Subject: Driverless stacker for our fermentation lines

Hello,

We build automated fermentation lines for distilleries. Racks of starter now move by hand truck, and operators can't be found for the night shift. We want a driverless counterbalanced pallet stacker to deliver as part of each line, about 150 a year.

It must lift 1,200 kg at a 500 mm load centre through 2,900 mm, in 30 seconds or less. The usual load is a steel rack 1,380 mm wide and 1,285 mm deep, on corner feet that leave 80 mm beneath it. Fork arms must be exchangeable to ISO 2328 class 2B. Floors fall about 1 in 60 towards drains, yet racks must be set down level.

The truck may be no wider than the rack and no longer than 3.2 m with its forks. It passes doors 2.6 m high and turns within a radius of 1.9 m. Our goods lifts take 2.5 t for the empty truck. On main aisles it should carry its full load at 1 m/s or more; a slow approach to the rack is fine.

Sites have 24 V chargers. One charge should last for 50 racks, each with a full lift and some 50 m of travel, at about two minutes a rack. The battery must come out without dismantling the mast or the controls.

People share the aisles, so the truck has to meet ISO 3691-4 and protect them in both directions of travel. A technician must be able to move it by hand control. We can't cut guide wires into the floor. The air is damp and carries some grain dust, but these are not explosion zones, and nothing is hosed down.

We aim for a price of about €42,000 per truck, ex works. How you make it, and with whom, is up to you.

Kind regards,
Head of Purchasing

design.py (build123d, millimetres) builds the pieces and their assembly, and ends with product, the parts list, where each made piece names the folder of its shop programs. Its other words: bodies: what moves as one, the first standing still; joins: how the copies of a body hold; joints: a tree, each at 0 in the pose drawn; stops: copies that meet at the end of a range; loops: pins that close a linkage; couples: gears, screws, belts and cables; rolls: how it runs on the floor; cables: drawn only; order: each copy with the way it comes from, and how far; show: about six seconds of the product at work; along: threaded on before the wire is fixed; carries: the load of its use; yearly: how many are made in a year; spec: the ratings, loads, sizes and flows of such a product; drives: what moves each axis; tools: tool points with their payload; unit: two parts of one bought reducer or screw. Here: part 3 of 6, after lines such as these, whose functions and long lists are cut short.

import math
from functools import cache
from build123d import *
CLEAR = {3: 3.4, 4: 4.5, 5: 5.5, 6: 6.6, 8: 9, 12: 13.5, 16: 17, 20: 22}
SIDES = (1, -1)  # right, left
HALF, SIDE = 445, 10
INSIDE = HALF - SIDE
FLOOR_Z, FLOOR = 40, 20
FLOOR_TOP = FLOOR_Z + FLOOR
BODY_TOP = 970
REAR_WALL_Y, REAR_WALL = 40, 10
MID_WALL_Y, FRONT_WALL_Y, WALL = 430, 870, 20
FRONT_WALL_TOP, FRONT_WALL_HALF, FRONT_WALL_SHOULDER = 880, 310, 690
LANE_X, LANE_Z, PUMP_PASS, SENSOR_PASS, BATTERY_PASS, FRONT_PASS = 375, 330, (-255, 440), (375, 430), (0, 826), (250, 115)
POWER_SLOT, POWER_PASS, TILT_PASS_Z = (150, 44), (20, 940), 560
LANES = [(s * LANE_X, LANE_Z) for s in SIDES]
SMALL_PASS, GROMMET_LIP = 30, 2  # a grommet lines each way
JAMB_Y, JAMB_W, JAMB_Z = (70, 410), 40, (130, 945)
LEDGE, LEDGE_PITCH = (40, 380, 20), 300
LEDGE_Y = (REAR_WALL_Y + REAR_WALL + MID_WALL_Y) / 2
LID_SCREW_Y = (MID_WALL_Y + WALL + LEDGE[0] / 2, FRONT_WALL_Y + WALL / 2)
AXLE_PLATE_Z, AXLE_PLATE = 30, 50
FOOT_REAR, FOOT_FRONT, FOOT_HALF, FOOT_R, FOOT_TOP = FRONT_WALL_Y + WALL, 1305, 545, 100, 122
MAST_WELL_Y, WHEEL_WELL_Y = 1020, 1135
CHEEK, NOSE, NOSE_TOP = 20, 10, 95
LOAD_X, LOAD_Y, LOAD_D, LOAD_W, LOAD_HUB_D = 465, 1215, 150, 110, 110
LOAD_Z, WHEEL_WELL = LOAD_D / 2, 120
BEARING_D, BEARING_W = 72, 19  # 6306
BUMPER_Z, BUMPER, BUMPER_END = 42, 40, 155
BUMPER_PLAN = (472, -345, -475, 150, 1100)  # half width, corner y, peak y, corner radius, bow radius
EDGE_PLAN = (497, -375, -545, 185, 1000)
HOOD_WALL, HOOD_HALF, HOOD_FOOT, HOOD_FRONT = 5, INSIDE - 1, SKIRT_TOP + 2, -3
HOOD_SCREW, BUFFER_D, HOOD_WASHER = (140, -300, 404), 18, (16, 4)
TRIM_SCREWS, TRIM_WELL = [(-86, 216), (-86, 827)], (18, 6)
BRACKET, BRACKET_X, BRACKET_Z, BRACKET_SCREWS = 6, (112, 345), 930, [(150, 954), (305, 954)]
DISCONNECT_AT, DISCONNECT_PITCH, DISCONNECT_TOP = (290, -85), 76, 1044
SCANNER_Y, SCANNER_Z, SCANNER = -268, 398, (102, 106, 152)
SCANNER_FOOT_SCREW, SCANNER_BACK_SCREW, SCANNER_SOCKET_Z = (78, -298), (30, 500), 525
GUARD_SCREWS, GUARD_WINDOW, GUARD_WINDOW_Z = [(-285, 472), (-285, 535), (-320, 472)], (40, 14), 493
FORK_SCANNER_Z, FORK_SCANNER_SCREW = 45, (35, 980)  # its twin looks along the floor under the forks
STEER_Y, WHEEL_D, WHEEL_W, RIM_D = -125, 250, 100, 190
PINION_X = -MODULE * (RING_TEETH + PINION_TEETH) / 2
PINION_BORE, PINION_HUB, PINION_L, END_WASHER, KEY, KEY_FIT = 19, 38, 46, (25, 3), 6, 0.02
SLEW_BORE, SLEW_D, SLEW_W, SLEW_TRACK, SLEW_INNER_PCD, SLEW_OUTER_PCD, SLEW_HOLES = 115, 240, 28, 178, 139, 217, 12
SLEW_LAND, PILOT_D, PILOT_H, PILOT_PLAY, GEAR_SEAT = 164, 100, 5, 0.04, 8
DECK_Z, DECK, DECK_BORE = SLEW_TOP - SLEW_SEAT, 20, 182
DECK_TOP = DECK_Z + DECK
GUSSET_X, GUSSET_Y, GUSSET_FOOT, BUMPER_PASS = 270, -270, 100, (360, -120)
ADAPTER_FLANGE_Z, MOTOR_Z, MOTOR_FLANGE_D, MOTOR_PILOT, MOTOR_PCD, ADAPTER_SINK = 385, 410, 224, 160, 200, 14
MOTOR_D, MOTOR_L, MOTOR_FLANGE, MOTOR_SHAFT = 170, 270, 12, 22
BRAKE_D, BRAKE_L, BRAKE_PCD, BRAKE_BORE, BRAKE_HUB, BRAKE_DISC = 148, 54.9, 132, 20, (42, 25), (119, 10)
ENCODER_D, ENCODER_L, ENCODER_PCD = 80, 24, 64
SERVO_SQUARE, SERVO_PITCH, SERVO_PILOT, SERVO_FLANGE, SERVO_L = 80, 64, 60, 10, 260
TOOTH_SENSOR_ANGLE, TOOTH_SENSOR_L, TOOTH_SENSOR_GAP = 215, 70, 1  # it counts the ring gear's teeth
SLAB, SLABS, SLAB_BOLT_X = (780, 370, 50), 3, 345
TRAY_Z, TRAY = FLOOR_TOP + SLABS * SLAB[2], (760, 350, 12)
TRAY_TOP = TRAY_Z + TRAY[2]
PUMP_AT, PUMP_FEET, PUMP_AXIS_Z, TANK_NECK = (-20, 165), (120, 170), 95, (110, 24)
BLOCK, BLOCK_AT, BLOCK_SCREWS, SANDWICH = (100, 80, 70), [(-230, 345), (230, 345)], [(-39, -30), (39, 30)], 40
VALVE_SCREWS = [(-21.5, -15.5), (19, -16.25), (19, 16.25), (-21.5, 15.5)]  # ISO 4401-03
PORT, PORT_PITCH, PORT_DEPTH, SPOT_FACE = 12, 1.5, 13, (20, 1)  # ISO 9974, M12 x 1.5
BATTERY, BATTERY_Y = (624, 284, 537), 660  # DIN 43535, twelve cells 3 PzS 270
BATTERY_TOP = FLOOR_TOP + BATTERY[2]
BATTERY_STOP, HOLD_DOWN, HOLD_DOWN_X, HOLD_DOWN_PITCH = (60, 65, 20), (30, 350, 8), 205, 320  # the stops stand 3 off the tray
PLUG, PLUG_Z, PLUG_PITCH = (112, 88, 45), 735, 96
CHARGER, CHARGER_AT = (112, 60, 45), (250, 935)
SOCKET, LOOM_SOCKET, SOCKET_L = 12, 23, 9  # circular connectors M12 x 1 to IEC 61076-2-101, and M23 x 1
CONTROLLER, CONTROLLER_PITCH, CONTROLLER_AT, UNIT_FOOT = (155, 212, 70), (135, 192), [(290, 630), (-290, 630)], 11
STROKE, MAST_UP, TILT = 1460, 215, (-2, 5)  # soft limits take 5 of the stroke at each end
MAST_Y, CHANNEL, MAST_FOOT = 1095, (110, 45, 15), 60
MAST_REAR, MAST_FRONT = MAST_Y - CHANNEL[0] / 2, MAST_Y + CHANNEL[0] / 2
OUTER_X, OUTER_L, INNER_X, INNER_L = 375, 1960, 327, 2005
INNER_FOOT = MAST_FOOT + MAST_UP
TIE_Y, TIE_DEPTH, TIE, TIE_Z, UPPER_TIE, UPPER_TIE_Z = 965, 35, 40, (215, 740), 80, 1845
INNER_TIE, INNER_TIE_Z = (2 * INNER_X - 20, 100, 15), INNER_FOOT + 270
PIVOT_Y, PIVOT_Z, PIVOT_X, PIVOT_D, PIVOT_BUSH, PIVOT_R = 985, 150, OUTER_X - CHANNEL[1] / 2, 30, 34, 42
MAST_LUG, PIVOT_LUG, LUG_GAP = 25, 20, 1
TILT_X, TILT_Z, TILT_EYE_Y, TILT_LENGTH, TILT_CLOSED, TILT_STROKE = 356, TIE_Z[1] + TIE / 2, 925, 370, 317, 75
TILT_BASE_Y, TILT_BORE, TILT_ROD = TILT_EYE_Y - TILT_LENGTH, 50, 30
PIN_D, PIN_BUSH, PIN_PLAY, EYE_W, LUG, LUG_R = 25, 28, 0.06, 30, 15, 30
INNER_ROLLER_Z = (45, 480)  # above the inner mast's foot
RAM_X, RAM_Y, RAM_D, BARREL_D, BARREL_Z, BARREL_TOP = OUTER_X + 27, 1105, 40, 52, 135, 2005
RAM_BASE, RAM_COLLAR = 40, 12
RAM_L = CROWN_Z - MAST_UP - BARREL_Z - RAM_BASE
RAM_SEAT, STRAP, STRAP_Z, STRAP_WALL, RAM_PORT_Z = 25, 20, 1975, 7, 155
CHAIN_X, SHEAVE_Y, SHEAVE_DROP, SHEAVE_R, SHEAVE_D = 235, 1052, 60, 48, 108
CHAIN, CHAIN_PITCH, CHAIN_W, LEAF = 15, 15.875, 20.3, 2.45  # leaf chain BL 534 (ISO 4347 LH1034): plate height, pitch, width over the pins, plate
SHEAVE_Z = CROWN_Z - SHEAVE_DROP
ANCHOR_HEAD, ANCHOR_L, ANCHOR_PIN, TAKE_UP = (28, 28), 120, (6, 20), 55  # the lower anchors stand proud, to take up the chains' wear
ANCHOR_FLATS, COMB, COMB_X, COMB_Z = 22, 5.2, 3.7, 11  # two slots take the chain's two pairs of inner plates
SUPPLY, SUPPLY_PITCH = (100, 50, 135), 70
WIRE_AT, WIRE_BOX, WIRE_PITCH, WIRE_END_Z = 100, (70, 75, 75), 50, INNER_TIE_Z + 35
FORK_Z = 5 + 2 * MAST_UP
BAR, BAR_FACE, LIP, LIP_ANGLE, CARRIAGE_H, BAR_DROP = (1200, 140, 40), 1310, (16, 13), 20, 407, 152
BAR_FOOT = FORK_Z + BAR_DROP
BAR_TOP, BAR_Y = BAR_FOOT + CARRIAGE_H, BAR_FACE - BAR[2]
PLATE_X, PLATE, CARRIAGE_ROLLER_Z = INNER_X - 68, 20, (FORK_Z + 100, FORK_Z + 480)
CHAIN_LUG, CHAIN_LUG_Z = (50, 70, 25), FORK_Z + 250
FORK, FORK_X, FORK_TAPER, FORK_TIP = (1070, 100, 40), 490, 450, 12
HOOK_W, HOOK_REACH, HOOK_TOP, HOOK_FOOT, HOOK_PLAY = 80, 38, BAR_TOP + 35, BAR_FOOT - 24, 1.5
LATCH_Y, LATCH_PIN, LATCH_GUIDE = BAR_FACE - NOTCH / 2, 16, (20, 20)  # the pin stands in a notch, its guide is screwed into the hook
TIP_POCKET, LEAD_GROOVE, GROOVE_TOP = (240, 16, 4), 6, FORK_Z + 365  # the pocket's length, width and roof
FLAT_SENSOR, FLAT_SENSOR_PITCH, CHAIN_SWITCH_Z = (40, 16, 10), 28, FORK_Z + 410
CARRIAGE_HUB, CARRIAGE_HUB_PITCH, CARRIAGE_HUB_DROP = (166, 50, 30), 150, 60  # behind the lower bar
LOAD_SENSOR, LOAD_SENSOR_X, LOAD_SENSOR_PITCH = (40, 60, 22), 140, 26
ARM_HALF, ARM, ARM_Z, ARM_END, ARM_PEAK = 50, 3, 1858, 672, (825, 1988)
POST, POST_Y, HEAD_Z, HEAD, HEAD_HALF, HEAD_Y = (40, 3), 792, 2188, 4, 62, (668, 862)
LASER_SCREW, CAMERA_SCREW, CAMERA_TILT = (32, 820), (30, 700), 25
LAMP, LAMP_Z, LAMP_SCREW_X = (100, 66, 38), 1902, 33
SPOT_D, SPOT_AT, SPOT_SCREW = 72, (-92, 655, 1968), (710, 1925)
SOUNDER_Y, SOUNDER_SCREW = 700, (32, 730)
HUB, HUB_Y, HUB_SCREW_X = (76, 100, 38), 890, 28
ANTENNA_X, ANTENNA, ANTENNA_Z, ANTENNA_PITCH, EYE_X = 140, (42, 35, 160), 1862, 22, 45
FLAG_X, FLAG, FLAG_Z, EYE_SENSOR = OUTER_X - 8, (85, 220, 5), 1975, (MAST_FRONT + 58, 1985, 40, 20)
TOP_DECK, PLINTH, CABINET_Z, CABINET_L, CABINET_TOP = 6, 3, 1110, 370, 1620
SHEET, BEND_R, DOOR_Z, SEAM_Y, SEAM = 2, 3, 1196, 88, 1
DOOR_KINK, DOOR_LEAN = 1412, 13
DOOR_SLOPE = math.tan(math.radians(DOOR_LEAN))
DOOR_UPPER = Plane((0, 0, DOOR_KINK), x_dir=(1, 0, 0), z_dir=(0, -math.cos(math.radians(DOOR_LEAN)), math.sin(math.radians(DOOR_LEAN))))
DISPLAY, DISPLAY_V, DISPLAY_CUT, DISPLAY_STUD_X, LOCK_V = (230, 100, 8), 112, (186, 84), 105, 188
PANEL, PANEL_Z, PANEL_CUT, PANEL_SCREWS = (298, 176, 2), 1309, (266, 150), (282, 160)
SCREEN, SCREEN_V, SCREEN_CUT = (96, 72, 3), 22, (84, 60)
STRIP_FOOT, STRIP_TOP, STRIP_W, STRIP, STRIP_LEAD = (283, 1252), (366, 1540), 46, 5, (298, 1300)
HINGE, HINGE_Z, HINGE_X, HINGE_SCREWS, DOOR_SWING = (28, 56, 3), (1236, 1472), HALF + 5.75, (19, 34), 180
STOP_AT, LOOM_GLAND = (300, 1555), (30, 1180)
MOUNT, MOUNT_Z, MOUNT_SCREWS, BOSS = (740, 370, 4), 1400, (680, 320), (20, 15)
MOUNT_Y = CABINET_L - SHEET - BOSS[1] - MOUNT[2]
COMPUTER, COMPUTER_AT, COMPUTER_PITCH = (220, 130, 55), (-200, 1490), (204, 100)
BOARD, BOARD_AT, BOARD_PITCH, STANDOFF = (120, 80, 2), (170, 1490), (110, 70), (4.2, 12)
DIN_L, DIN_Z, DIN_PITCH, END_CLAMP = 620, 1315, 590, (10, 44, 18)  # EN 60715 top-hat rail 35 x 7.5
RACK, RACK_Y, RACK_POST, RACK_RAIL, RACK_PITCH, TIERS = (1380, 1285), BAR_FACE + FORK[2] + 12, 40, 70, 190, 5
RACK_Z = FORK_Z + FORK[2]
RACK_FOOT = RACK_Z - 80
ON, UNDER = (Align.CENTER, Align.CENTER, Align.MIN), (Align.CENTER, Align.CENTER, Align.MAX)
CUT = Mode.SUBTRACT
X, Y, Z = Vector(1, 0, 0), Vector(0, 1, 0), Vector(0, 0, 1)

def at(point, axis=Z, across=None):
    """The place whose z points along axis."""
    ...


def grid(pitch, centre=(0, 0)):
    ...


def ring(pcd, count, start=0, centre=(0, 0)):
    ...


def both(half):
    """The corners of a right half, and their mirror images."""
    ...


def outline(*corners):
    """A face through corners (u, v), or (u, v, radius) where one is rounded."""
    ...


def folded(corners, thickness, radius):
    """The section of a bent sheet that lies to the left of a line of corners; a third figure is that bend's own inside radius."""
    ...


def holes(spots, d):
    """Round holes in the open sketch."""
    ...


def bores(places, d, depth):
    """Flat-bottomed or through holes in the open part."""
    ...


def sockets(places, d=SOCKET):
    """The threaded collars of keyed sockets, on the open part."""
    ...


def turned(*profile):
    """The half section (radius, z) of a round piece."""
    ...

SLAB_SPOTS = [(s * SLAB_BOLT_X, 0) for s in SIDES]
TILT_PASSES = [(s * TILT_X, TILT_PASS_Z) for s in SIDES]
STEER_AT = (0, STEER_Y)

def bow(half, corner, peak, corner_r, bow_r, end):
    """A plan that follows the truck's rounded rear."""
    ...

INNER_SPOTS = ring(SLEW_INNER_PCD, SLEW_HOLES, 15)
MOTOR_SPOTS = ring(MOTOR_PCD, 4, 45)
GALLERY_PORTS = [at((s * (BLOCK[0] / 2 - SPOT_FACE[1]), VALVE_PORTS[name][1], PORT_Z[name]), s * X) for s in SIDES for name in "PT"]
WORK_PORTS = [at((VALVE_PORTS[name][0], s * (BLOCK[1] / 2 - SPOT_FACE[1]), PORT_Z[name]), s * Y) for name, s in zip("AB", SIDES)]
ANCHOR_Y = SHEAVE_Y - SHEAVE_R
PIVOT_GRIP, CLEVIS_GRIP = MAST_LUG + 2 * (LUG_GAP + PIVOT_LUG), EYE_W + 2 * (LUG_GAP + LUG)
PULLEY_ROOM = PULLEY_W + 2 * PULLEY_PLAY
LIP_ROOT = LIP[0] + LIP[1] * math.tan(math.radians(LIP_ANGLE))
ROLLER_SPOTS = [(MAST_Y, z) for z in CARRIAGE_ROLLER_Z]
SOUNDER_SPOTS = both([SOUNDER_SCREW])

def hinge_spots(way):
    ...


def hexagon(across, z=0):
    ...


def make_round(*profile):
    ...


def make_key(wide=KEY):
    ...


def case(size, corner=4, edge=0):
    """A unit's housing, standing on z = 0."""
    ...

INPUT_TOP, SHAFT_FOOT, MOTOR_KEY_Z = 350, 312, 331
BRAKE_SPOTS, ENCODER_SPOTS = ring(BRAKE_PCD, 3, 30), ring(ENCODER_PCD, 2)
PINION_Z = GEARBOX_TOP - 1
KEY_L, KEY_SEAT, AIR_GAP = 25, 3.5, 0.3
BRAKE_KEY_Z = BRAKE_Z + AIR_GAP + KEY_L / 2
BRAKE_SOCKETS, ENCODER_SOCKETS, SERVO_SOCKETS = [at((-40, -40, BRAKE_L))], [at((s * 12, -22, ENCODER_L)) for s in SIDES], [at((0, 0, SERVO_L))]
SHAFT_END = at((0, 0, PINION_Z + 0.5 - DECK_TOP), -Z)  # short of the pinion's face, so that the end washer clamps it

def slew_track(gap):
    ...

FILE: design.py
def make_slew_outer():
    with BuildPart() as race:
        revolve(turned(*slew_track(0.05), (SLEW_D / 2, SLEW_W), (SLEW_D / 2, 0)), Axis.Z)
        bores([at((*p, SLEW_W)) for p in ring(SLEW_OUTER_PCD, SLEW_HOLES, 15)], 8, SLEW_W)
    return race.part


def make_slew_inner():
    with BuildPart() as race:
        revolve(turned(*slew_track(-0.05), (SLEW_BORE / 2, SLEW_W), (SLEW_BORE / 2, 0)), Axis.Z)
        bores([at((*p, SLEW_W)) for p in INNER_SPOTS], CLEAR[8], SLEW_W)
    return race.part


MOTOR_BOX = (70, MOTOR_D / 2 + 32, 215)  # terminal box: width, reach, height of its middle


def make_motor_stator():
    r, shaft = MOTOR_D / 2, MOTOR_SHAFT / 2 + 4.05
    with BuildPart() as stator:
        revolve(turned((shaft, -PILOT_H), ((MOTOR_PILOT - PILOT_PLAY) / 2, -PILOT_H), ((MOTOR_PILOT - PILOT_PLAY) / 2, 0), (MOTOR_FLANGE_D / 2, 0), (MOTOR_FLANGE_D / 2, MOTOR_FLANGE), (r, MOTOR_FLANGE), (r, MOTOR_L, 8), (shaft, MOTOR_L),
                       (shaft, MOTOR_L - 22), (r - 10, MOTOR_L - 22), (r - 10, MOTOR_L - 55), (48, MOTOR_L - 55), (48, 55), (r - 10, 55), (r - 10, 22), (shaft, 22)), Axis.Z)
        with Locations((0, r - 8, MOTOR_BOX[2])):
            Box(MOTOR_BOX[0], MOTOR_BOX[1] - r + 8, 60, align=(Align.CENTER, Align.MIN, Align.CENTER))
        bores([at((*p, MOTOR_FLANGE)) for p in MOTOR_SPOTS], CLEAR[8], MOTOR_FLANGE)
        bores([at((*p, MOTOR_L)) for p in BRAKE_SPOTS], 6, 16)
    return stator.part


def keyseat(d, z):
    with Locations((d / 2 - KEY_SEAT, 0, z)):
        add(make_key(KEY - KEY_FIT), mode=CUT)


def make_motor_rotor():
    r, foot, top = MOTOR_SHAFT / 2, SHAFT_FOOT - MOTOR_Z, MOTOR_L + BRAKE_L + ENCODER_L - 6
    with BuildPart() as rotor:
        revolve(turned((0, foot), (r, foot), (r, -PILOT_H), (r + 4, -PILOT_H), (r + 4, 22.1), (r + 8, 22.1), (r + 8, 55), (47.5, 55), (47.5, MOTOR_L - 55), (r + 8, MOTOR_L - 55), (r + 8, MOTOR_L - 22.1),
                       (r + 4, MOTOR_L - 22.1), (r + 4, MOTOR_L - 1), (BRAKE_BORE / 2, MOTOR_L - 1), (BRAKE_BORE / 2, top), (0, top)), Axis.Z)
        keyseat(BRAKE_BORE, BRAKE_KEY_Z - MOTOR_Z)
        keyseat(MOTOR_SHAFT, MOTOR_KEY_Z - MOTOR_Z)
    return rotor.part


def make_brake_body():
    room, hub, floor = BRAKE_DISC[0] / 2 + 1, BRAKE_HUB[0] / 2 + 0.5, BRAKE_DISC[1] + 2 * AIR_GAP
    with BuildPart() as brake:
        revolve(turned((room, 0), (BRAKE_D / 2, 0), (BRAKE_D / 2, BRAKE_L, 1.5), (hub, BRAKE_L), (hub, floor), (room, floor)), Axis.Z)
        bores([at((*p, BRAKE_L)) for p in BRAKE_SPOTS], CLEAR[6], BRAKE_L)
        bores([at((*p, BRAKE_L)) for p in ENCODER_SPOTS], 4, 10)
        sockets(BRAKE_SOCKETS)
    return brake.part


def make_brake_disc():
    bore, (rim, thick), (hub, long) = BRAKE_BORE / 2, BRAKE_DISC, BRAKE_HUB
    with BuildPart() as disc:
        revolve(turned((bore, 0), (rim / 2, 0), (rim / 2, thick), (hub / 2, thick), (hub / 2, long), (bore, long)), Axis.Z)
        Box(bore + 2.8, KEY, long, align=(Align.MIN, Align.CENTER, Align.MIN), mode=CUT)
    return disc.part


def make_encoder():
    with BuildPart() as encoder:
        revolve(turned((BRAKE_BORE / 2 + 0.5, 0), (ENCODER_D / 2, 0), (ENCODER_D / 2, ENCODER_L, 2), (0, ENCODER_L), (0, ENCODER_L - 5), (BRAKE_BORE / 2 + 0.5, ENCODER_L - 5)), Axis.Z)
        bores([at((*p, ENCODER_L)) for p in ENCODER_SPOTS], CLEAR[4], ENCODER_L)
        sockets(ENCODER_SOCKETS)
    return encoder.part


def make_servo_case():
    with BuildPart() as servo:
        add(case((SERVO_SQUARE, SERVO_SQUARE, SERVO_FLANGE), 8))
        Cylinder(SERVO_SQUARE / 2 - 2, 95, align=ON)
        with Locations((0, 0, 95)):
            add(case((60, 60, SERVO_L - 95), 9, 3))
        Cylinder((SERVO_PILOT - 0.1) / 2, 8, align=UNDER)
        bores([at((0, 0, -8), -Z)], 25.1, 40)
        bores([at((0, 0, 10), -Z)], 50.2, 22)
        bores([at((*p, SERVO_FLANGE)) for p in grid((SERVO_PITCH, SERVO_PITCH))], CLEAR[6], SERVO_FLANGE)
        sockets(SERVO_SOCKETS, LOOM_SOCKET)
    return servo.part


def make_servo_shaft():
    r, foot, shoulder = (PINION_BORE - KEY_FIT) / 2, SHAFT_END.position.Z, PINION_Z + PINION_L - DECK_TOP
    with BuildPart() as shaft:
        revolve(turned((0, foot), (r, foot), (r, shoulder), (12.5, shoulder), (12.5, 10.1), (25, 10.1), (25, 31.9), (0, 31.9)), Axis.Z)
        keyseat(PINION_BORE, shoulder - PINION_L / 2)
        bores([SHAFT_END], 6, 16)
    return shaft.part


# ---------------------------------------------------------------- bought forks and chains

LATCH_HOLE = at((0, LATCH_Y, HOOK_TOP))
BLADE_Y, BLADE_TOP = BAR_FACE + FORK[2], FORK_Z + FORK[2]
TIP_Y = BLADE_Y + FORK[0]
TIP_SENSOR_AT = at((TIP_POCKET[1] - FORK[1] / 2, TIP_Y - TIP_POCKET[0] + FLAT_SENSOR[0] / 2 + 5, BLADE_TOP - TIP_POCKET[2] - FLAT_SENSOR[1] / 2 - 1), -X)
FLAT_SENSOR_SPOTS = [(s * FLAT_SENSOR_PITCH / 2, 0) for s in SIDES]
TIP_SENSOR_HOLES = [TIP_SENSOR_AT * Pos(*p) for p in FLAT_SENSOR_SPOTS]
GROOVE_WAY = [(BAR_FACE + FORK[2] / 2, GROOVE_TOP), (BAR_FACE + FORK[2] / 2, FORK_Z + FORK[2] / 2, 30), (TIP_Y - FORK_TAPER, FORK_Z + FORK[2] / 2), (TIP_Y - TIP_POCKET[0] + 5, TIP_SENSOR_AT.position.Z)]


def make_fork():
    """Forged arm with welded hooks. The tip sensor's lead lies in a groove along the middle of one flank."""
    back, top, foot, rib = BAR_FACE - HOOK_REACH, BAR_TOP - LIP[1] + HOOK_PLAY, BAR_FOOT + LIP[1] - HOOK_PLAY, LEAD_GROOVE / 2
    crest, root = BAR_FACE - LIP[0] - HOOK_PLAY, BAR_FACE - LIP_ROOT - HOOK_PLAY
    with BuildPart() as fork:
        with BuildSketch(Plane.YZ):
            add(outline((BAR_FACE, FORK_Z, 45), (TIP_Y - FORK_TAPER, FORK_Z), (TIP_Y, BLADE_TOP - FORK_TIP, 5), (TIP_Y, BLADE_TOP, 2), (BLADE_Y, BLADE_TOP, 12), (BLADE_Y, HOOK_TOP, 15), (BAR_FACE, HOOK_TOP)))
        extrude(amount=FORK[1] / 2, both=True)
        with BuildSketch(Plane.YZ):
            add(outline((BAR_FACE, HOOK_TOP), (back, HOOK_TOP, 8), (back, top), (root, top), (crest, BAR_TOP), (BAR_FACE, BAR_TOP)))
            add(outline((BAR_FACE, BAR_FOOT - HOOK_PLAY), (crest, BAR_FOOT - HOOK_PLAY), (root, foot), (back, foot), (back, HOOK_FOOT, 8), (BAR_FACE, HOOK_FOOT)))
        extrude(amount=HOOK_W / 2, both=True)
        bores([LATCH_HOLE], LATCH_PIN + 0.2, HOOK_TOP - BAR_TOP)
        bores([LATCH_HOLE], LATCH_GUIDE[0], LATCH_GUIDE[1] + 2)
        with Locations((-FORK[1] / 2, TIP_Y, BLADE_TOP - TIP_POCKET[2])):
            Box(TIP_POCKET[1], TIP_POCKET[0], FORK[2], align=(Align.MIN, Align.MAX, Align.MAX), mode=CUT)
        groove = folded([(y - rib, z - rib, *r) for y, z, *r in GROOVE_WAY[:-1]] + [(GROOVE_WAY[-1][0], GROOVE_WAY[-1][1] - rib)], LEAD_GROOVE, 0)
        extrude(Plane.YZ.offset(-FORK[1] / 2) * groove, LEAD_GROOVE, dir=X, mode=CUT)
        bores(TIP_SENSOR_HOLES, 4, 10)
    return fork.part


def make_chain_end():
    """The chain's last inner link: two pairs of plates on their pin, with the anchor pin's hole at the origin."""
    with BuildPart() as link:
        for s in SIDES:
            with BuildSketch(Plane.YZ.offset(s * COMB_X)), Locations((0, CHAIN_PITCH / 2)):
                SlotCenterToCenter(CHAIN_PITCH, CHAIN, rotation=90)
            extrude(amount=LEAF, both=True)
        with Locations(at((0, 0, CHAIN_PITCH), X)):
            Cylinder(ANCHOR_PIN[0] / 2, CHAIN_W)
        bores([at((CHAIN_W / 2, 0, 0), X)], ANCHOR_PIN[0], CHAIN_W)
    return link.part


# ---------------------------------------------------------------- bought hydraulic parts

RAM_PORT, FITTING_STUD, FITTING_BEND, FITTING_END = at((0, 3 - BARREL_D / 2, RAM_PORT_Z - BARREL_Z), -Y, Z), 10, 17, 24


def make_ram_barrel():
    r, long, rod, stop = BARREL_D / 2, BARREL_TOP - BARREL_Z, RAM_D / 2 + 0.05, RAM_BASE + RAM_COLLAR + STROKE
    with BuildPart() as barrel:
        revolve(turned((0, -RAM_SEAT - 20), (8, -RAM_SEAT - 20), (8, 0), (r, 0), (r, long, 2), (rod, long), (rod, stop), (rod + 1.5, stop), (rod + 1.5, RAM_BASE), (0, RAM_BASE)), Axis.Z)
        bores([RAM_PORT * Pos(0, 0, 3)], 22, 3)
        bores([RAM_PORT], PORT, PORT_DEPTH)
    return barrel.part


def make_ram_rod():
    with BuildPart() as rod:
        revolve(turned((0, -RAM_L), (RAM_D / 2 + 1.45, -RAM_L), (RAM_D / 2 + 1.45, RAM_COLLAR - RAM_L), (RAM_D / 2, RAM_COLLAR - RAM_L), (RAM_D / 2, 0), (0, 0)), Axis.Z)
        bores([at((0, 0, 0))], 16, 28)
    return rod.part


def make_fitting(*outlets):
    """A hose fitting on a stud; its outlets lie along x, or it is straight."""
    with BuildPart() as fitting:
        Cylinder(PORT / 2, FITTING_STUD, align=UNDER)
        extrude(hexagon(17), 8)
        Cylinder(8, FITTING_END + 2 * bool(outlets), align=ON)
        for way in outlets:
            with Locations(at((0, 0, FITTING_BEND), way * X)):
                Cylinder(7, FITTING_END, align=ON)
                Cylinder(3, FITTING_END, align=ON, mode=CUT)
        bores([at((0, 0, -FITTING_STUD), -Z)], 6, FITTING_STUD + (FITTING_BEND + 2 if outlets else FITTING_END))
    return fitting.part


def make_port_plug():
    with BuildPart() as plug:
        Cylinder(PORT / 2, FITTING_STUD, align=UNDER)
        Cylinder(8.5, 4, align=ON)
        extrude(hexagon(6, 4), -7, mode=CUT)
    return plug.part


TILT_PORTS, PISTON_Y, PISTON = (62, 160), 53, 40


def make_tilt_barrel():
    bore, gland, stop = TILT_BORE / 2 + 0.05, TILT_ROD / 2 + 0.05, PISTON_Y + PISTON + TILT_STROKE
    with BuildPart() as barrel:
        with Locations(at((0, 0, 0), Y)):
            add(make_round((0, 33), (30, 33, 3), (30, TILT_CLOSED - 33, 3), (gland, TILT_CLOSED - 33), (gland, stop), (bore, stop), (bore, PISTON_Y), (0, PISTON_Y)))
        with BuildSketch(Plane.YZ):
            Circle(25)
            Rectangle(35, 40, align=(Align.MIN, Align.CENTER))
            Circle(PIN_D / 2 + 0.05, mode=CUT)
        extrude(amount=EYE_W / 2, both=True)
        with Locations(*((0, y, -27) for y in TILT_PORTS)):
            Cylinder(11, 13, align=UNDER)
    return barrel.part


def make_tilt_rod():
    piston = PISTON_Y - TILT_CLOSED
    with BuildPart() as rod:
        with Locations(at((0, 0, 0), Y)):
            add(make_round((0, piston), (TILT_BORE / 2, piston), (TILT_BORE / 2, piston + PISTON), (TILT_ROD / 2, piston + PISTON), (TILT_ROD / 2, -32), (14, -31), (14, -18), (0, -18)))
        with BuildSketch(Plane.YZ):
            Circle(25)
        extrude(amount=EYE_W / 2, both=True)
        bores([at((EYE_W / 2, 0, 0), X)], PIN_D + 0.1, EYE_W)
    return rod.part


PUMP_AXIS, PUMP_MIDDLE, PUMP_MOTOR_L, TANK_L = at((0, 0, PUMP_AXIS_Z), X), 45, 235, 290


def make_power_unit():
    with BuildPart() as pump:
        add(case((PUMP_FEET[0] + 26, PUMP_FEET[1] + 26, 10), 8))
        add(case((2 * PUMP_MIDDLE, 140, PUMP_AXIS_Z + 70), 6, 3))
        with Locations(PUMP_AXIS):
            Cylinder(TANK_NECK[0] / 2, PUMP_MIDDLE + TANK_NECK[1], align=ON)
        bores([at((*p, 10)) for p in grid(PUMP_FEET)], CLEAR[8], 10)
        with Locations(at((0, 0, PUMP_AXIS_Z), -X)):
            add(make_round((0, PUMP_MIDDLE), (68, PUMP_MIDDLE), (68, PUMP_MIDDLE + PUMP_MOTOR_L, 10), (0, PUMP_MIDDLE + PUMP_MOTOR_L)))
        with Locations((-PUMP_MOTOR_L, 0, PUMP_AXIS_Z + 55)):
            add(case((60, 60, 35)))
    return pump.part


def make_oil_tank():
    with BuildPart() as tank:
        with BuildSketch(Plane.YZ.offset(PUMP_MIDDLE + TANK_NECK[1] + 6)), Locations((0, PUMP_AXIS_Z + 30)):
            RectangleRounded(150, 210, 25)
        extrude(amount=TANK_L - TANK_NECK[1] - 6)
        with Locations(PUMP_AXIS * Pos(0, 0, PUMP_MIDDLE)):
            Cylinder(TANK_NECK[0] / 2 + 6, TANK_NECK[1] + 6, align=ON)
            Cylinder(TANK_NECK[0] / 2, TANK_NECK[1] + 8, align=ON, mode=CUT)
        with Locations((TANK_L - 20, 0, PUMP_AXIS_Z + 135)):
            Cylinder(20, 22, align=ON)
    return tank.part


VALVE_L = 205


def make_valve():
    with BuildPart() as valve:
        add(case((66, 46, 22), 2))
        Box(28, 46, 50, align=ON)
        Box(66, 20, 50, align=ON)
        for s in SIDES:
            with Locations(at((s * 33, 0, 27), s * X)):
                Cylinder(22, VALVE_L / 2 - 33, align=ON)
            with Locations((s * 60, 0, 45)):
                Box(28, 28, 28, align=ON)
        bores([at((*p, 22)) for p in VALVE_SCREWS], CLEAR[5], 22)
    return valve.part


def make_counterbalance_valve():
    with BuildPart() as valve:
        add(case((90, 46, SANDWICH), 2))
        with Locations(*(at((s * 45, 0, SANDWICH / 2), s * X) for s in SIDES)):
            Cylinder(11, 40, align=ON)
        bores([at((*p, SANDWICH)) for p in VALVE_SCREWS], CLEAR[5], SANDWICH)
    return valve.part


GAUGE_PORT, GAUGE_L = at((33, SUPPLY[2] - TIE / 2, SUPPLY[1] / 2), Y), 50
GAUGE_SOCKETS = [at((0, 0, GAUGE_L))]


def make_supply_block():
    with BuildPart() as block:
        with Locations((0, SUPPLY[2] / 2 - TIE / 2)):
            add(case((SUPPLY[0], SUPPLY[2], SUPPLY[1]), 3))
        bores([at((s * SUPPLY_PITCH / 2, 0, SUPPLY[1])) for s in SIDES], CLEAR[8], SUPPLY[1])
        bores([GAUGE_PORT], PORT, PORT_DEPTH)
    return block.part


def make_pressure_sensor():
    with BuildPart() as sensor:
        Cylinder(PORT / 2, FITTING_STUD, align=UNDER)
        extrude(hexagon(22), 10)
        Cylinder(10.5, GAUGE_L, align=ON)
        sockets(GAUGE_SOCKETS)
    return sensor.part


# ---------------------------------------------------------------- bought electrical parts

CELLS, CELL_TOP = (3, 4), BATTERY[2] - 45
CELL, POLE_PITCH, POLE_H = ((BATTERY[0] - 10) / CELLS[0], (BATTERY[1] - 10) / CELLS[1]), 104, 16


def make_battery_tray():
    with BuildPart() as tray:
        add(case(BATTERY, 6))
        with Locations((0, 0, 5)):
            Box(BATTERY[0] - 10, BATTERY[1] - 10, BATTERY[2], align=ON, mode=CUT)
        bores([at((s * BATTERY[0] / 2, v * 70, BATTERY[2] - 22), s * X) for s in SIDES for v in SIDES], 25, 5)
    return tray.part


def make_battery_cells():
    wide, deep = CELL
    with BuildPart() as cells:
        with Locations((0, 0, 5)):
            Box(BATTERY[0] - 10, BATTERY[1] - 10, CELL_TOP - 15, align=ON)
        with Locations((0, 0, CELL_TOP - 10)), GridLocations(wide, deep, *CELLS):
            Box(wide - 3, deep - 3, 10, align=ON)
            Cylinder(16, 28, align=ON)
            with GridLocations(POLE_PITCH, 1, 2, 1):
                Cylinder(14, 10 + POLE_H, align=ON)
        with Locations(*((k * wide + (-1) ** (j + (k > 0)) * POLE_PITCH / 2, (j - 1) * deep, CELL_TOP + 4) for k in (-1, 0, 1) for j in range(CELLS[1] - 1))):
            Box(14, deep, 10, align=ON)
    return cells.part


def flanged_unit(size, flange, spots, hole, waist):
    """A housing on a foot that takes the screws."""
    with BuildPart() as unit:
        add(case((*size[:2], flange), 5))
        add(case((*waist, size[2]), 6, 3))
        bores([at((*p, flange)) for p in spots], hole, flange)
    return unit.part

TERMINAL_V, TERMINAL_PITCH, PLUG_RECESS = 55, 28, 4


def make_plug(size):
    with BuildPart() as plug:
        add(flanged_unit(size, 8, [(s * PLUG_PITCH / 2, 0) for s in SIDES], CLEAR[6], (PLUG_PITCH - 16, size[1] - 2)))
        bores([at((0, 0, 0), -Z)], SMALL_PASS + 8, PLUG_RECESS)
    return plug.part


def make_motor_controller():
    with BuildPart() as controller:
        add(flanged_unit((*CONTROLLER[:2], CONTROLLER[2] - 14), UNIT_FOOT, grid(CONTROLLER_PITCH), CLEAR[6], (CONTROLLER[0] - 4, CONTROLLER[1] - 38)))
        with Locations((0, -TERMINAL_V, 0)), GridLocations(TERMINAL_PITCH, 1, 5, 1):
            Cylinder(9, CONTROLLER[2], align=ON)
        with Locations((0, TERMINAL_V, 0)):
            Box(60, 26, CONTROLLER[2], align=ON)
    return controller.part


def make_small_unit(pitch, high, deep):
    return flanged_unit((pitch + 16, high, deep), UNIT_FOOT, [(s * pitch / 2, 0) for s in SIDES], CLEAR[6], (pitch - 16, high - 2))


DISCONNECT_H = 62


def make_disconnect():
    stem = DISCONNECT_TOP - BRACKET_Z - BRACKET
    with BuildPart() as switch:
        add(flanged_unit((60, DISCONNECT_PITCH + 16, DISCONNECT_H), 8, [(0, s * DISCONNECT_PITCH / 2) for s in SIDES], CLEAR[6], (58, 58)))
        Cylinder(9, stem, align=ON)
        Cylinder(4, stem + 10, align=ON)
    return switch.part


def make_disconnect_knob():
    return make_round((4, 0), (14, 0), (23, 7), (23, 18, 6), (0, 20), (0, 11), (4, 11))


SCANNER_WINDOW = 44
SCANNER_HOLES = [at((x, SCANNER_Y, z), Y) for x, z in both([SCANNER_BACK_SCREW])] + [at((s * SCANNER[0] / 2, y, z), s * X) for s in SIDES for y, z in GUARD_SCREWS]
SCANNER_SOCKETS = [at((0, SCANNER_Y, SCANNER_SOCKET_Z), Y, -Z)]


def make_scanner():
    with BuildPart() as scanner:
        with BuildSketch(Plane.XY.offset(SCANNER_Z + SCANNER_WINDOW)):
            add(outline(*both([(SCANNER[0] / 2, SCANNER_Y - SCANNER[1], 48), (SCANNER[0] / 2, SCANNER_Y)])))
        extrude(amount=SCANNER[2] - SCANNER_WINDOW)
        bores(SCANNER_HOLES, 5, 10)
        sockets(SCANNER_SOCKETS)
    return scanner.part


def make_scanner_window():
    return make_round((0, 0), (38, 0), (38, 5), (47, SCANNER_WINDOW), (0, SCANNER_WINDOW))


def make_safety_edge():
    with BuildPart() as edge:
        extrude(bow(*EDGE_PLAN, BUMPER_END), BUMPER, dir=Z)
        fillet([e for e in edge.edges() if e.bounding_box().size.Z < 1 and e.center().Y < BUMPER_END - 1], 14)
        extrude(bow(*BUMPER_PLAN, BUMPER_END + 1), BUMPER, dir=Z, mode=CUT)
    return edge.part


def make_hood_buffer():
    high = HOOD_SCREW[2] - HOOD_WALL - DECK_TOP
    return make_round((0, -10), (3, -10), (3, 0), (BUFFER_D / 2, 0), (BUFFER_D / 2, high), (3, high), (3, high - 12), (0, high - 12))


LASER_BASE, LASER_HEAD = (106, 106, 58), (38, 74)
LASER_HOLES = [at((x, y - POST_Y, 0), -Z) for x, y in both([LASER_SCREW])]
LASER_SOCKETS = [at((-LASER_BASE[0] / 2, -25, 30), -X)]


def make_laser_base():
    with BuildPart() as base:
        add(case(LASER_BASE, 16, 6))
        bores(LASER_HOLES, 5, 10)
        sockets(LASER_SOCKETS)
    return base.part


def make_laser_head():
    r, high = LASER_HEAD
    return make_round((0, 0), (r - 4, 0), (r - 4, 8), (r - 2, 8), (r, high - 12), (r + 1, high - 12), (r + 1, high, 5), (0, high))


CAMERA_HOLES = [at((x, y, HEAD_Z)) for x, y in both([CAMERA_SCREW])]
CAMERA_AT = Pos(0, CAMERA_SCREW[1] - 4, HEAD_Z - 52) * Rot(CAMERA_TILT, 0, 0)
CAMERA_SOCKETS = [CAMERA_AT * at((32, 55, -12), Y)]


def make_obstacle_sensor():
    with BuildPart() as sensor:
        with Locations(CAMERA_AT):
            Box(96, 110, 46)
            with Locations(at((0, -55, 0), -Y)), GridLocations(44, 1, 2, 1):
                Cylinder(15, 6, align=ON)
        with Locations((0, CAMERA_SCREW[1], HEAD_Z)):
            Box(84, 44, 45, align=UNDER)
        bores(CAMERA_HOLES, 5, 10)
        sockets(CAMERA_SOCKETS)
    return sensor.part


LAMP_HOLES = [at((s * LAMP_SCREW_X, 0, 0), -Z) for s in SIDES]


def make_red_lamp():
    with BuildPart() as lamp:
        add(case(LAMP, 8, 6))
        bores(LAMP_HOLES, 5, 10)
    return lamp.part


SPOT_FOOT = 30
SPOT_HOLE = at((-ARM_HALF - SPOT_FOOT, *SPOT_SCREW), -X)
SPOT_SOCKETS = [at(Vector(SPOT_AT) + 70 * Y, Y)]


def make_spot_lamp():
    with BuildPart() as lamp:
        with Locations(at(SPOT_AT, -Y)):
            add(make_round((0, -70), (20, -70), (SPOT_D / 2, -35, 20), (SPOT_D / 2, 18), (0, 18)))
        with Locations((-ARM_HALF, SPOT_SCREW[0], SPOT_SCREW[1] - 14)):
            Box(SPOT_FOOT, SPOT_FOOT, SPOT_AT[2] - SPOT_SCREW[1] + 14, align=(Align.MAX, Align.CENTER, Align.MIN))
        bores([SPOT_HOLE], CLEAR[6], SPOT_FOOT)
        sockets(SPOT_SOCKETS)
    return lamp.part


def make_spot_lens():
    return make_round((0, 0), (SPOT_D / 2, 0), (SPOT_D / 2, 30, 27), (0, 30))


SOUNDER_HOLES = [at((x, SOUNDER_Y - y, 0), -Z) for x, y in SOUNDER_SPOTS]


def make_sounder():
    with BuildPart() as sounder:
        add(case((96, 100, 36), 6, 3))
        bores([at((0, 50, 18), Y)], 26, 8)
        bores(SOUNDER_HOLES, 5, 10)
    return sounder.part


HUB_HOLES = [at((s * HUB_SCREW_X, 0, 0), -Z) for s in SIDES]
HUB_SOCKETS = [*(at((x, y, HUB[2])) for x, y in ((-25, -35), (25, -35), (-25, -10), (20, 20), (-20, 20))), *(at((s * 28, -HUB[1] / 2, 24), -Y) for s in SIDES[::-1])]
HUB_TRUNK = [at((0, 0, 0), -Z)]


def make_sensor_hub():
    with BuildPart() as hub:
        add(case(HUB, 5, 2))
        bores(HUB_HOLES, 5, 10)
        sockets(HUB_SOCKETS)
        sockets(HUB_TRUNK, LOOM_SOCKET)
    return hub.part


CARRIAGE_SOCKETS = [at((20 * k - 50, CARRIAGE_HUB[1] / 2 - 1, 17), Y) for k in range(6)]


def make_carriage_hub():
    with BuildPart() as hub:
        add(flanged_unit(CARRIAGE_HUB, 8, [(s * CARRIAGE_HUB_PITCH / 2, 0) for s in SIDES], CLEAR[4], (CARRIAGE_HUB_PITCH - 16, CARRIAGE_HUB[1] - 2)))
        sockets(CARRIAGE_SOCKETS)
    return hub.part


def make_flat_sensor():
    with BuildPart() as sensor:
        add(case(FLAT_SENSOR, 1))
        bores([at((*p, FLAT_SENSOR[2])) for p in FLAT_SENSOR_SPOTS], CLEAR[4], FLAT_SENSOR[2])
    return sensor.part


def make_load_sensor():
    """Its eye looks over the lower bar."""
    wide, high, deep = LOAD_SENSOR
    with BuildPart() as sensor:
        add(case(LOAD_SENSOR, 3, 1))
        with Locations((0, high / 4)):
            Cylinder(9, 30, align=UNDER)
        bores([at((s * LOAD_SENSOR_PITCH / 2, -high / 3, deep)) for s in SIDES], CLEAR[4], deep)
    return sensor.part


TOOTH_SOCKETS = [at((0, 0, TOOTH_SENSOR_L - SOCKET_L))]


def make_tooth_sensor():
    return make_round((0, 0), (SOCKET / 2, 0), (SOCKET / 2, TOOTH_SENSOR_L), (0, TOOTH_SENSOR_L))


ANTENNA_SOCKETS = [at((0, -7 - ANTENNA[2], ANTENNA[1] / 2), -Y)]


def make_radio_antenna():
    wide, deep, long = ANTENNA
    with BuildPart() as antenna:
        with Locations((0, 15 - long / 2)):
            add(case((wide, long, deep), 4, 2))
        with Locations(at((0, 15 - long, deep / 2), -Y)):
            Cylinder(9, 22, align=ON)
        with BuildSketch(Plane.XY.offset(6)):
            add(folded([(-15, -95), (-48, -72), (-48, -25)], 8, 6))
        extrude(amount=10)
        bores([at((s * ANTENNA_PITCH / 2, 0, deep)) for s in SIDES], CLEAR[5], deep)
        sockets(ANTENNA_SOCKETS)
    return antenna.part


TILT_SOCKETS = [at((0, -TIE / 2, 12), -Y)]
WIRE_SOCKETS = [at((WIRE_BOX[0] / 2, 75, -20), X), at((0, -TIE / 2 - 10, 12), -Y), at((0, TIE / 2 + WIRE_BOX[2] + 1, 3), Y)]


def make_tilt_sensor():
    with BuildPart() as sensor:
        add(flanged_unit((WIRE_BOX[0], TIE, 22), 10, [(s * WIRE_PITCH / 2, 0) for s in SIDES], CLEAR[6], (WIRE_PITCH - 16, TIE - 2)))
        sockets(TILT_SOCKETS)
    return sensor.part


def make_wire_encoder():
    with BuildPart() as encoder:
        add(case((WIRE_BOX[0], TIE, 10)))
        Box(26, TIE + 20, 22, align=ON)
        with Locations((0, TIE / 2 + WIRE_BOX[2] / 2 + 1, 22 - WIRE_BOX[1])):
            add(case((WIRE_BOX[0], WIRE_BOX[2], WIRE_BOX[1]), 8))
        bores([at((s * WIRE_PITCH / 2, 0, 10)) for s in SIDES], CLEAR[6], 10)
        sockets(WIRE_SOCKETS)
    return encoder.part


def make_carriage_sensor():
    with BuildPart() as sensor:
        add(case((EYE_SENSOR[2] + 14, 30, EYE_SENSOR[3]), 3, 1))
        bores([at((s * EYE_SENSOR[2] / 2, 0, EYE_SENSOR[3])) for s in SIDES], CLEAR[4], EYE_SENSOR[3])
    return sensor.part


def make_fork_latch():
    tip, pin, guide = BAR_TOP - LIP[1] + 2 - HOOK_TOP, LATCH_PIN / 2, LATCH_GUIDE[0] / 2
    with BuildPart() as latch:
        revolve(turned((0, tip), (pin, tip), (pin, -LATCH_GUIDE[1]), (guide, -LATCH_GUIDE[1]), (guide, 0), (13, 0), (13, 22), (6, 24), (6, 36), (0, 36)), Axis.Z)
        with BuildSketch(Plane.XZ):
            add(outline((-12, 30, 4), (22, 30, 6), (42, 66, 6), (-34, 72, 6)))
            add(outline((-5, 41, 2), (15, 41, 2), (25, 58, 2), (-17, 61, 2)), mode=CUT)
        extrude(amount=5, both=True)
    return latch.part


def make_hinge_leaf(way):
    wide, long, thick = HINGE
    with BuildPart() as leaf:
        with BuildSketch(Plane.YZ.offset(HALF - HINGE_X)):
            add(outline((way * 6, -long / 2), (way * wide, -long / 2, 4), (way * wide, long / 2, 4), (way * 6, long / 2)))
            holes([(way * HINGE_SCREWS[0], s * HINGE_SCREWS[1] / 2) for s in SIDES], CLEAR[5])
        extrude(amount=thick)
        knuckles = [(s * (long / 3 + 0.1), long / 3 - 0.2) for s in SIDES] if way > 0 else [(0, long / 3)]
        for z, high in knuckles:
            with Locations((0, 0, z)):
                Cylinder(5.5, high)
            with Locations((HALF - HINGE_X + thick / 2, way * 4, z)):
                Box(thick, 6, high)
        Cylinder(2.5 if way > 0 else 2.55, long, mode=Mode.ADD if way > 0 else CUT)
    return leaf.part


LOCK_L, LOCK_CAM, CAM_RAMP, LOCK_SQUARE = 56, (18, 28, 2.5), (11, 4), (7, 2.3)
LOCK_THREAD = at((0, 0, -LOCK_L - 0.1 - LOCK_SQUARE[1]), -Z)


def make_lock_barrel():
    return make_round((6, -LOCK_L), (9.5, -LOCK_L), (9.5, 0), (12, 0), (11, 4), (6, 4))


def make_lock_plug():
    with BuildPart() as plug:
        add(make_round((0, -LOCK_L - 0.1), (5.95, -LOCK_L - 0.1), (5.95, 4.1), (7, 4.1), (7, 5), (0, 5)))
        with Locations((0, 0, 5)):
            Box(1.6, 8, 10, align=UNDER, mode=CUT)
        with Locations(LOCK_THREAD):
            Box(LOCK_SQUARE[0], LOCK_SQUARE[0], LOCK_SQUARE[1], align=UNDER)
        bores([LOCK_THREAD], 5, 13)
    return plug.part


def make_lock_cam():
    """Its leading edge is bent to a ramp, which draws the door onto its gasket."""
    half, long, thick = LOCK_CAM[0] / 2, *LOCK_CAM[1:]
    with BuildPart() as cam:
        with BuildSketch(Plane.XZ.offset(-long)):
            add(outline((0, 0), (CAM_RAMP[0], -CAM_RAMP[1]), (CAM_RAMP[0], -CAM_RAMP[1] - thick), (0, -thick)))
        extrude(amount=long - half - 1)
        with BuildSketch():
            add(outline((-half, -half, 5), (half, -half, 5), (half, half, 2), (0, half), (0, long), (-half, long, 5)))
            Rectangle(LOCK_SQUARE[0] + 0.1, LOCK_SQUARE[0] + 0.1, mode=CUT)
        extrude(amount=-thick)
    return cam.part


def make_ring_nut(d):
    with BuildPart() as nut:
        extrude(hexagon(d + 4), 4)
        bores([at((0, 0, 4))], d, 4)
    return nut.part


BUTTON_THREAD, CONTACT_L = 14, 45


def make_button(kind):
    """The head of a 22 mm panel unit: button, lamp, selector, stop or socket."""
    neck = [(0, -BUTTON_THREAD), (11, -BUTTON_THREAD), (11, 0), (14.5, 0)]
    tops = {"button": [(14.5, 9), (12, 10), (12, 13, 2), (0, 13)], "lamp": [(14.5, 4), (13, 4), (13, 16, 9), (0, 16)], "selector": [(14.5, 9), (0, 11)],
            "stop": [(14.5, 11), (10, 11), (10, 20), (20, 20), (20, 39, 9), (0, 39)], "socket": [(14.5, 4), (12, 4), (12, 24), (9, 34), (0, 34)], "gland": [(14.5, 6), (11, 6), (13, 8), (13, 22, 5), (3.5, 22), (3.5, 14), (8, 14), (8, -BUTTON_THREAD)]}
    with BuildPart() as head:
        add(make_round(*(neck[1:] if kind == "gland" else neck), *tops[kind]))
        if kind == "selector":
            add(case((6, 26, 26), 2))
    return head.part


def make_contact_block():
    with BuildPart() as block:
        Cylinder(14.5, 16, align=ON)
        with Locations((0, 0, 16)):
            add(case((20, 20, CONTACT_L - 16), 2))
        bores([at((0, 0, 0), -Z)], 22, BUTTON_THREAD)
    return block.part


DISPLAY_WINDOW = (136, 44, 1)


def make_display():
    with BuildPart() as display:
        add(case(DISPLAY, 8, 2))
        Box(DISPLAY_CUT[0] - 3, DISPLAY_CUT[1] - 3, 36, align=UNDER)
        with Locations(*both([(DISPLAY_STUD_X, 0)])):
            Cylinder(2, 12, align=UNDER)
        with Locations((0, 0, DISPLAY[2])):
            with Locations(*((s * 90, v * 22 + 6) for s in SIDES for v in (-1, 0, 1)), *((k * 28, -33) for k in range(-2, 3))):
                Box(20, 13, 1.5, align=ON)
    return display.part


def make_screen():
    with BuildPart() as screen:
        add(case(SCREEN, 3, 1))
        Box(SCREEN_CUT[0] - 2, SCREEN_CUT[1] - 2, 24, align=UNDER)
    return screen.part


def make_light_strip(side):
    (x0, z0), (x1, z1) = STRIP_FOOT, STRIP_TOP
    with BuildPart() as strip:
        section = folded([(0, z0), (0, DOOR_KINK, BEND_R + SHEET), ((z1 - DOOR_KINK) * DOOR_SLOPE, z1)], STRIP, 0)
        extrude(Plane.YZ * section, HALF, both=True)
        with BuildSketch(Plane.XZ):
            add(outline(*((side * (x + s * STRIP_W / 2), z, 8) for x, z, s in ((x0, z0 + 2, -1), (x0, z0 + 2, 1), (x1, z1 - 2, 1), (x1, z1 - 2, -1)))))
        extrude(amount=CABINET_L, both=True, mode=Mode.INTERSECT)
    return strip.part


def make_computer():
    with BuildPart() as computer:
        add(flanged_unit(COMPUTER, 4, grid(COMPUTER_PITCH), CLEAR[4], (COMPUTER[0] - 34, COMPUTER[1] - 2)))
        with Locations((0, 0, COMPUTER[2])), GridLocations(14, 1, 12, 1):
            Box(7, COMPUTER[1], 8, align=UNDER, mode=CUT)
    return computer.part


def make_din_rail():
    with BuildPart() as rail:
        with BuildSketch(Plane.YZ):
            add(outline(*both([(13.5, 0), (13.5, 6.5), (17.5, 6.5), (17.5, 7.5), (12.5, 7.5), (12.5, 1)])))
        extrude(amount=DIN_L / 2, both=True)
        bores([at((s * DIN_PITCH / 2, 0, 1)) for s in SIDES], CLEAR[4], 1)
    return rail.part


def make_din_unit(size):
    with BuildPart() as unit:  # its spring clip under the rail's lip isn't drawn
        with Locations((0, 0, 3)):
            add(case((*size[:2], size[2] - 3), 2, 1))
        Box(size[0], 35, 7.5, align=ON, mode=CUT)
    return unit.part


PENDANT, PENDANT_AT = (80, 180, 45), (330, 640)


def make_pendant():
    with BuildPart() as pendant:
        add(case(PENDANT, 16, 8))
        with Locations((0, 0, PENDANT[2])), GridLocations(32, 34, 2, 4):
            Cylinder(10, 3, align=ON)
    return pendant.part


RACK_LEVELS = [RACK_Z + 20 + k * RACK_PITCH for k in range(TIERS + 1)]


def make_rack():
    inside = [v - 2 * RACK_POST for v in RACK]
    with BuildPart() as rack:
        with GridLocations(RACK[0] - RACK_POST, RACK[1] - RACK_POST, 2, 2), Locations((0, 0, RACK_FOOT)):
            Box(RACK_POST, RACK_POST, RACK_LEVELS[-1] + RACK_RAIL - RACK_FOOT, align=ON)
            Cylinder(12, RACK_LEVELS[-1] + RACK_RAIL + 100 - RACK_FOOT, align=ON)
        for z in RACK_LEVELS:
            low = RACK_Z if z == RACK_LEVELS[0] else z
            with Locations((0, 0, low)):
                Box(RACK[0] - 6, RACK[1] - 6, z + RACK_RAIL - low, align=ON)
                Box(*inside, z + RACK_RAIL - low - 2 * (z < RACK_LEVELS[-1]), align=ON, mode=CUT)
        with Locations((0, 0, RACK_Z)), GridLocations(1, RACK[1] / 2, 1, 2):
            Box(RACK[0] - RACK_POST, RACK_POST, RACK_RAIL, align=ON)
    return rack.part


def make_starter_blocks():
    with BuildPart() as blocks:
        Box(1236, 1160, 4, align=ON)
        with GridLocations(104, 296, 12, 4):
            Box(92, 272, RACK_PITCH - RACK_RAIL - 4, align=ON)
    return blocks.part


# ---------------------------------------------------------------- where the copies stand


def pair(x, y=0, z=0, thick=0):
    """A plate built from x = 0 to thick, with its inner face at x on the right, and its twin on the left."""
    return [Pos(x, y, z), Pos(-x - thick, y, z)]


def facing(spots, level, axis):
    """Places on a face square to axis; spots give the other two coordinates."""
    k = [abs(v) for v in axis].index(1)
    return [at((*p[:k], level, *p[k:]), axis) for p in spots]


def outward(x, spots):
    return [p for s in SIDES for p in facing(spots, s * x, s * X)]


def inward(x, spots):
    return [p for s in SIDES for p in facing(spots, s * x, -s * X)]


def raised(places, by):
    return [p * Pos(0, 0, by) for p in places]


def on(place, spots, z=0, axis=Z):
    return [place * at((*p, z), axis) for p in spots]


HOME = Location()
STEER = Pos(*STEER_AT, 0)
SERVO = Pos(PINION_X, STEER_Y, DECK_TOP) * Rot(0, 0, 180)
PINION = SERVO * Pos(0, 0, PINION_Z - DECK_TOP)
LOAD_AXES = [at((s * LOAD_X, LOAD_Y, LOAD_Z), s * X) for s in SIDES]
BEARING_SEATS = [a * Pos(0, 0, z) for a in LOAD_AXES for z in (-LOAD_W / 2, LOAD_W / 2 - BEARING_W)]
INNER_CHEEKS = pair(LOAD_X - WHEEL_WELL / 2 - CHEEK, thick=CHEEK)
UPRIGHT = lambda s, x, z: Pos(s * x, MAST_Y, z) * Rot(0, 0, s * 90)
RAM = lambda s, z: Pos(s * RAM_X, RAM_Y, z) * Rot(0, 0, 90 - s * 90)
CLEVIS = [v * (EYE_W / 2 + LUG_GAP + LUG / 2) for v in SIDES]
PIVOT_PINS = [at((s * (PIVOT_X - PIVOT_GRIP / 2), PIVOT_Y, PIVOT_Z), s * X) for s in SIDES]
CLEVIS_PINS = [at((s * (x - CLEVIS_GRIP / 2), y, z), s * X) for x, y, z in ((TILT_X, TILT_BASE_Y, TILT_Z), (TILT_X, TILT_EYE_Y, TILT_Z), (CHAIN_X, SHEAVE_Y, SHEAVE_Z)) for s in SIDES]
PULLEY_AT = CLEVIS_PINS[-1] * Pos(0, 0, -PULLEY_ROOM / 2)
STUBS = outward(INNER_X, [(MAST_Y, INNER_FOOT + z) for z in INNER_ROLLER_Z]) + outward(PLATE_X + PLATE, ROLLER_SPOTS)
SHEAVES = outward(CHAIN_X, [(SHEAVE_Y, SHEAVE_Z)])
CHAIN_FOOT = CHAIN_LUG_Z + CHAIN_LUG[2] + TAKE_UP
ANCHORS = [Pos(s * CHAIN_X, y, z) * Rot(0, 0, 90 + s * 90) for y, z in ((ANCHOR_Y, UPPER_TIE_Z + UPPER_TIE), (SHEAVE_Y + SHEAVE_R, CHAIN_FOOT)) for s in SIDES]
STRAPS = [Pos(s * OUTER_X, MAST_Y, STRAP_Z + STRAP / 2) * Rot(0, 90 - s * 90, 0) for s in SIDES]
WIRE_BOSS = at((WIRE_AT, MAST_REAR - INNER_TIE[2], WIRE_END_Z), -Y)
UPPER_BAR, LOWER_BAR, FORKS = Pos(0, BAR_FACE, BAR_TOP), Pos(0, BAR_FACE, BAR_FOOT) * Rot(0, 180, 0), pair(FORK_X)
TIP_SENSORS, CHAIN_SWITCHES = [p * TIP_SENSOR_AT for p in FORKS], inward(PLATE_X, [(SHEAVE_Y + SHEAVE_R, CHAIN_SWITCH_Z)])
SCANNERS = [HOME, Pos(0, MAST_WELL_Y + SCANNER_Y, FORK_SCANNER_Z - SCANNER_Z) * Rot(0, 0, 180)]
SUPPLY_AT, HOLD_DOWNS = at((0, TIE_Y, TIE_Z[0] + TIE / 2), -Y), pair(HOLD_DOWN_X, BATTERY_Y, BATTERY_TOP)
LOWER_TIE, MIDDLE_TIE, TOP_TIE = (Pos(0, 0, z) for z in (*TIE_Z, UPPER_TIE_Z))
BLOCKS = [Pos(*p, TRAY_TOP) for p in BLOCK_AT]
PUMP = Pos(*PUMP_AT, TRAY_TOP)
BATTERY_AT = Pos(0, BATTERY_Y, FLOOR_TOP)
ACROSS = Rot(0, 0, 90)
PANEL_AT = at((0, 0, PANEL_Z), -Y)
DISPLAY_AT, LOCK_AT = (DOOR_UPPER.location * Pos(0, v) for v in (DISPLAY_V, LOCK_V))
CAM_AT = LOCK_AT * Pos(0, 0, -LOCK_L - 0.1)
CAM_TIP = (CAM_AT * Pos(0, LOCK_CAM[1] - 16, 0)).position
SIDE_STOPS = outward(HALF, [STOP_AT])
HINGES = [Pos(HINGE_X, SEAM_Y, z) for z in HINGE_Z]
HINGE_SPOTS = hinge_spots(1) + hinge_spots(-1)
BOARD_PLACE = at((BOARD_AT[0], MOUNT_Y + MOUNT[2] - STANDOFF[1], BOARD_AT[1]), -Y)
LASER_AT = Pos(0, POST_Y, HEAD_Z + HEAD)
GLAND_AT = at((LOOM_GLAND[0], CABINET_L, LOOM_GLAND[1]), Y)
RACK_AT = Pos(0, RACK_Y + RACK[1] / 2, 0)

PLACES = {
    "Floor": [Pos(0, 0, FLOOR_Z)],
    "Side plate": pair(INSIDE, thick=SIDE), "Bay side": pair(INSIDE, thick=SIDE),
    "Rear wall": [Pos(0, REAR_WALL_Y, 0)],
    "Mid wall": [Pos(0, MID_WALL_Y, 0)],
    "Front wall": [Pos(0, FRONT_WALL_Y, 0)],
    "Jamb": [p for y in JAMB_Y for p in pair(INSIDE - SIDE, y, thick=SIDE)],
    "Ledge": [*pair(INSIDE - LEDGE[0] / 2, LEDGE_Y, BODY_TOP - LEDGE[2]), Pos(0, LID_SCREW_Y[0], FRONT_WALL_TOP - LEDGE[2]) * ACROSS,
              *(Pos(0, BATTERY_Y + s * (BATTERY[1] + LEDGE[0] + 2) / 2, FLOOR_TOP) * ACROSS for s in SIDES), *pair((BATTERY[0] + LEDGE[0] + 2) / 2, BATTERY_Y, FLOOR_TOP)],
    "Battery stop": [p * Rot(0, 0, turn) for y, turn in ((MID_WALL_Y + WALL, 0), (FRONT_WALL_Y, 180)) for p in pair(HOLD_DOWN_X, y, BATTERY_TOP - BATTERY_STOP[2])],
    "Trim lug": pair(INSIDE - SIDE, *TRIM_SCREWS[1], SIDE),
    "Axle plate": [Pos(0, 0, AXLE_PLATE_Z)],
    "Outer cheek": pair(LOAD_X + WHEEL_WELL / 2, thick=CHEEK),
    "Inner cheek": INNER_CHEEKS,
    "Wheel nose": pair(LOAD_X, FOOT_FRONT - 2),
    "Pivot lug": [p for x in (PIVOT_X - PIVOT_GRIP / 2, PIVOT_X + PIVOT_GRIP / 2 - PIVOT_LUG) for p in pair(x, PIVOT_Y, PIVOT_Z, PIVOT_LUG)],
    "Cylinder lug": [p for v in CLEVIS for p in pair(TILT_X + v, TILT_BASE_Y, TILT_Z)],
    "Drive deck": [Pos(0, 0, DECK_Z)],
    "Deck gusset": pair(GUSSET_X),
    "Skirt": [HOME],
    "Ballast slab": [Pos(0, LEDGE_Y, FLOOR_TOP + k * SLAB[2]) for k in range(SLABS)],
    "Pump tray": [Pos(0, LEDGE_Y, TRAY_Z)],
    "Wall grommet": facing([*LANES, BATTERY_PASS], MID_WALL_Y, Y) + facing(LANES, FRONT_WALL_Y, Y) + facing(TILT_PASSES, MID_WALL_Y, Y), "Rear grommet": facing([PUMP_PASS, SENSOR_PASS], REAR_WALL_Y, Y),
    "Small grommet": facing([CHARGER_AT], MID_WALL_Y, Y) + facing([BUMPER_PASS], DECK_Z, Z) + facing([FRONT_PASS], FRONT_WALL_Y, Y), "Slot grommet": facing([POWER_PASS], REAR_WALL_Y, Y),
    "Ballast bolt": [Pos(x, LEDGE_Y, TRAY_TOP) for x, _ in SLAB_SPOTS],
    "Power unit": [PUMP], "Oil tank": [PUMP],
    "Pump screw": on(PUMP, grid(PUMP_FEET), 10),
    "Valve block": BLOCKS,
    "Block screw": [p for b in BLOCKS for p in on(b, BLOCK_SCREWS, BLOCK[2])],
    "Lift valve": raised(BLOCKS[:1], BLOCK[2]), "Counterbalance valve": raised(BLOCKS[1:], BLOCK[2]), "Tilt valve": raised(BLOCKS[1:], BLOCK[2] + SANDWICH),
    "Valve screw": on(BLOCKS[0], VALVE_SCREWS, BLOCK[2] + 22), "Stack screw": on(BLOCKS[1], VALVE_SCREWS, BLOCK[2] + SANDWICH + 22),
    "Hose fitting": [BLOCKS[k // 2] * port for k, port in enumerate(GALLERY_PORTS)],
    "Port plug": [BLOCKS[1 - k // 2] * port for k, port in enumerate(GALLERY_PORTS)] + [BLOCKS[0] * WORK_PORTS[0]],
    "Hose elbow": [BLOCKS[0] * WORK_PORTS[1]], "Hose tee": [BLOCKS[1] * port for port in WORK_PORTS],
    "Battery tray": [BATTERY_AT], "Battery cells": [BATTERY_AT],
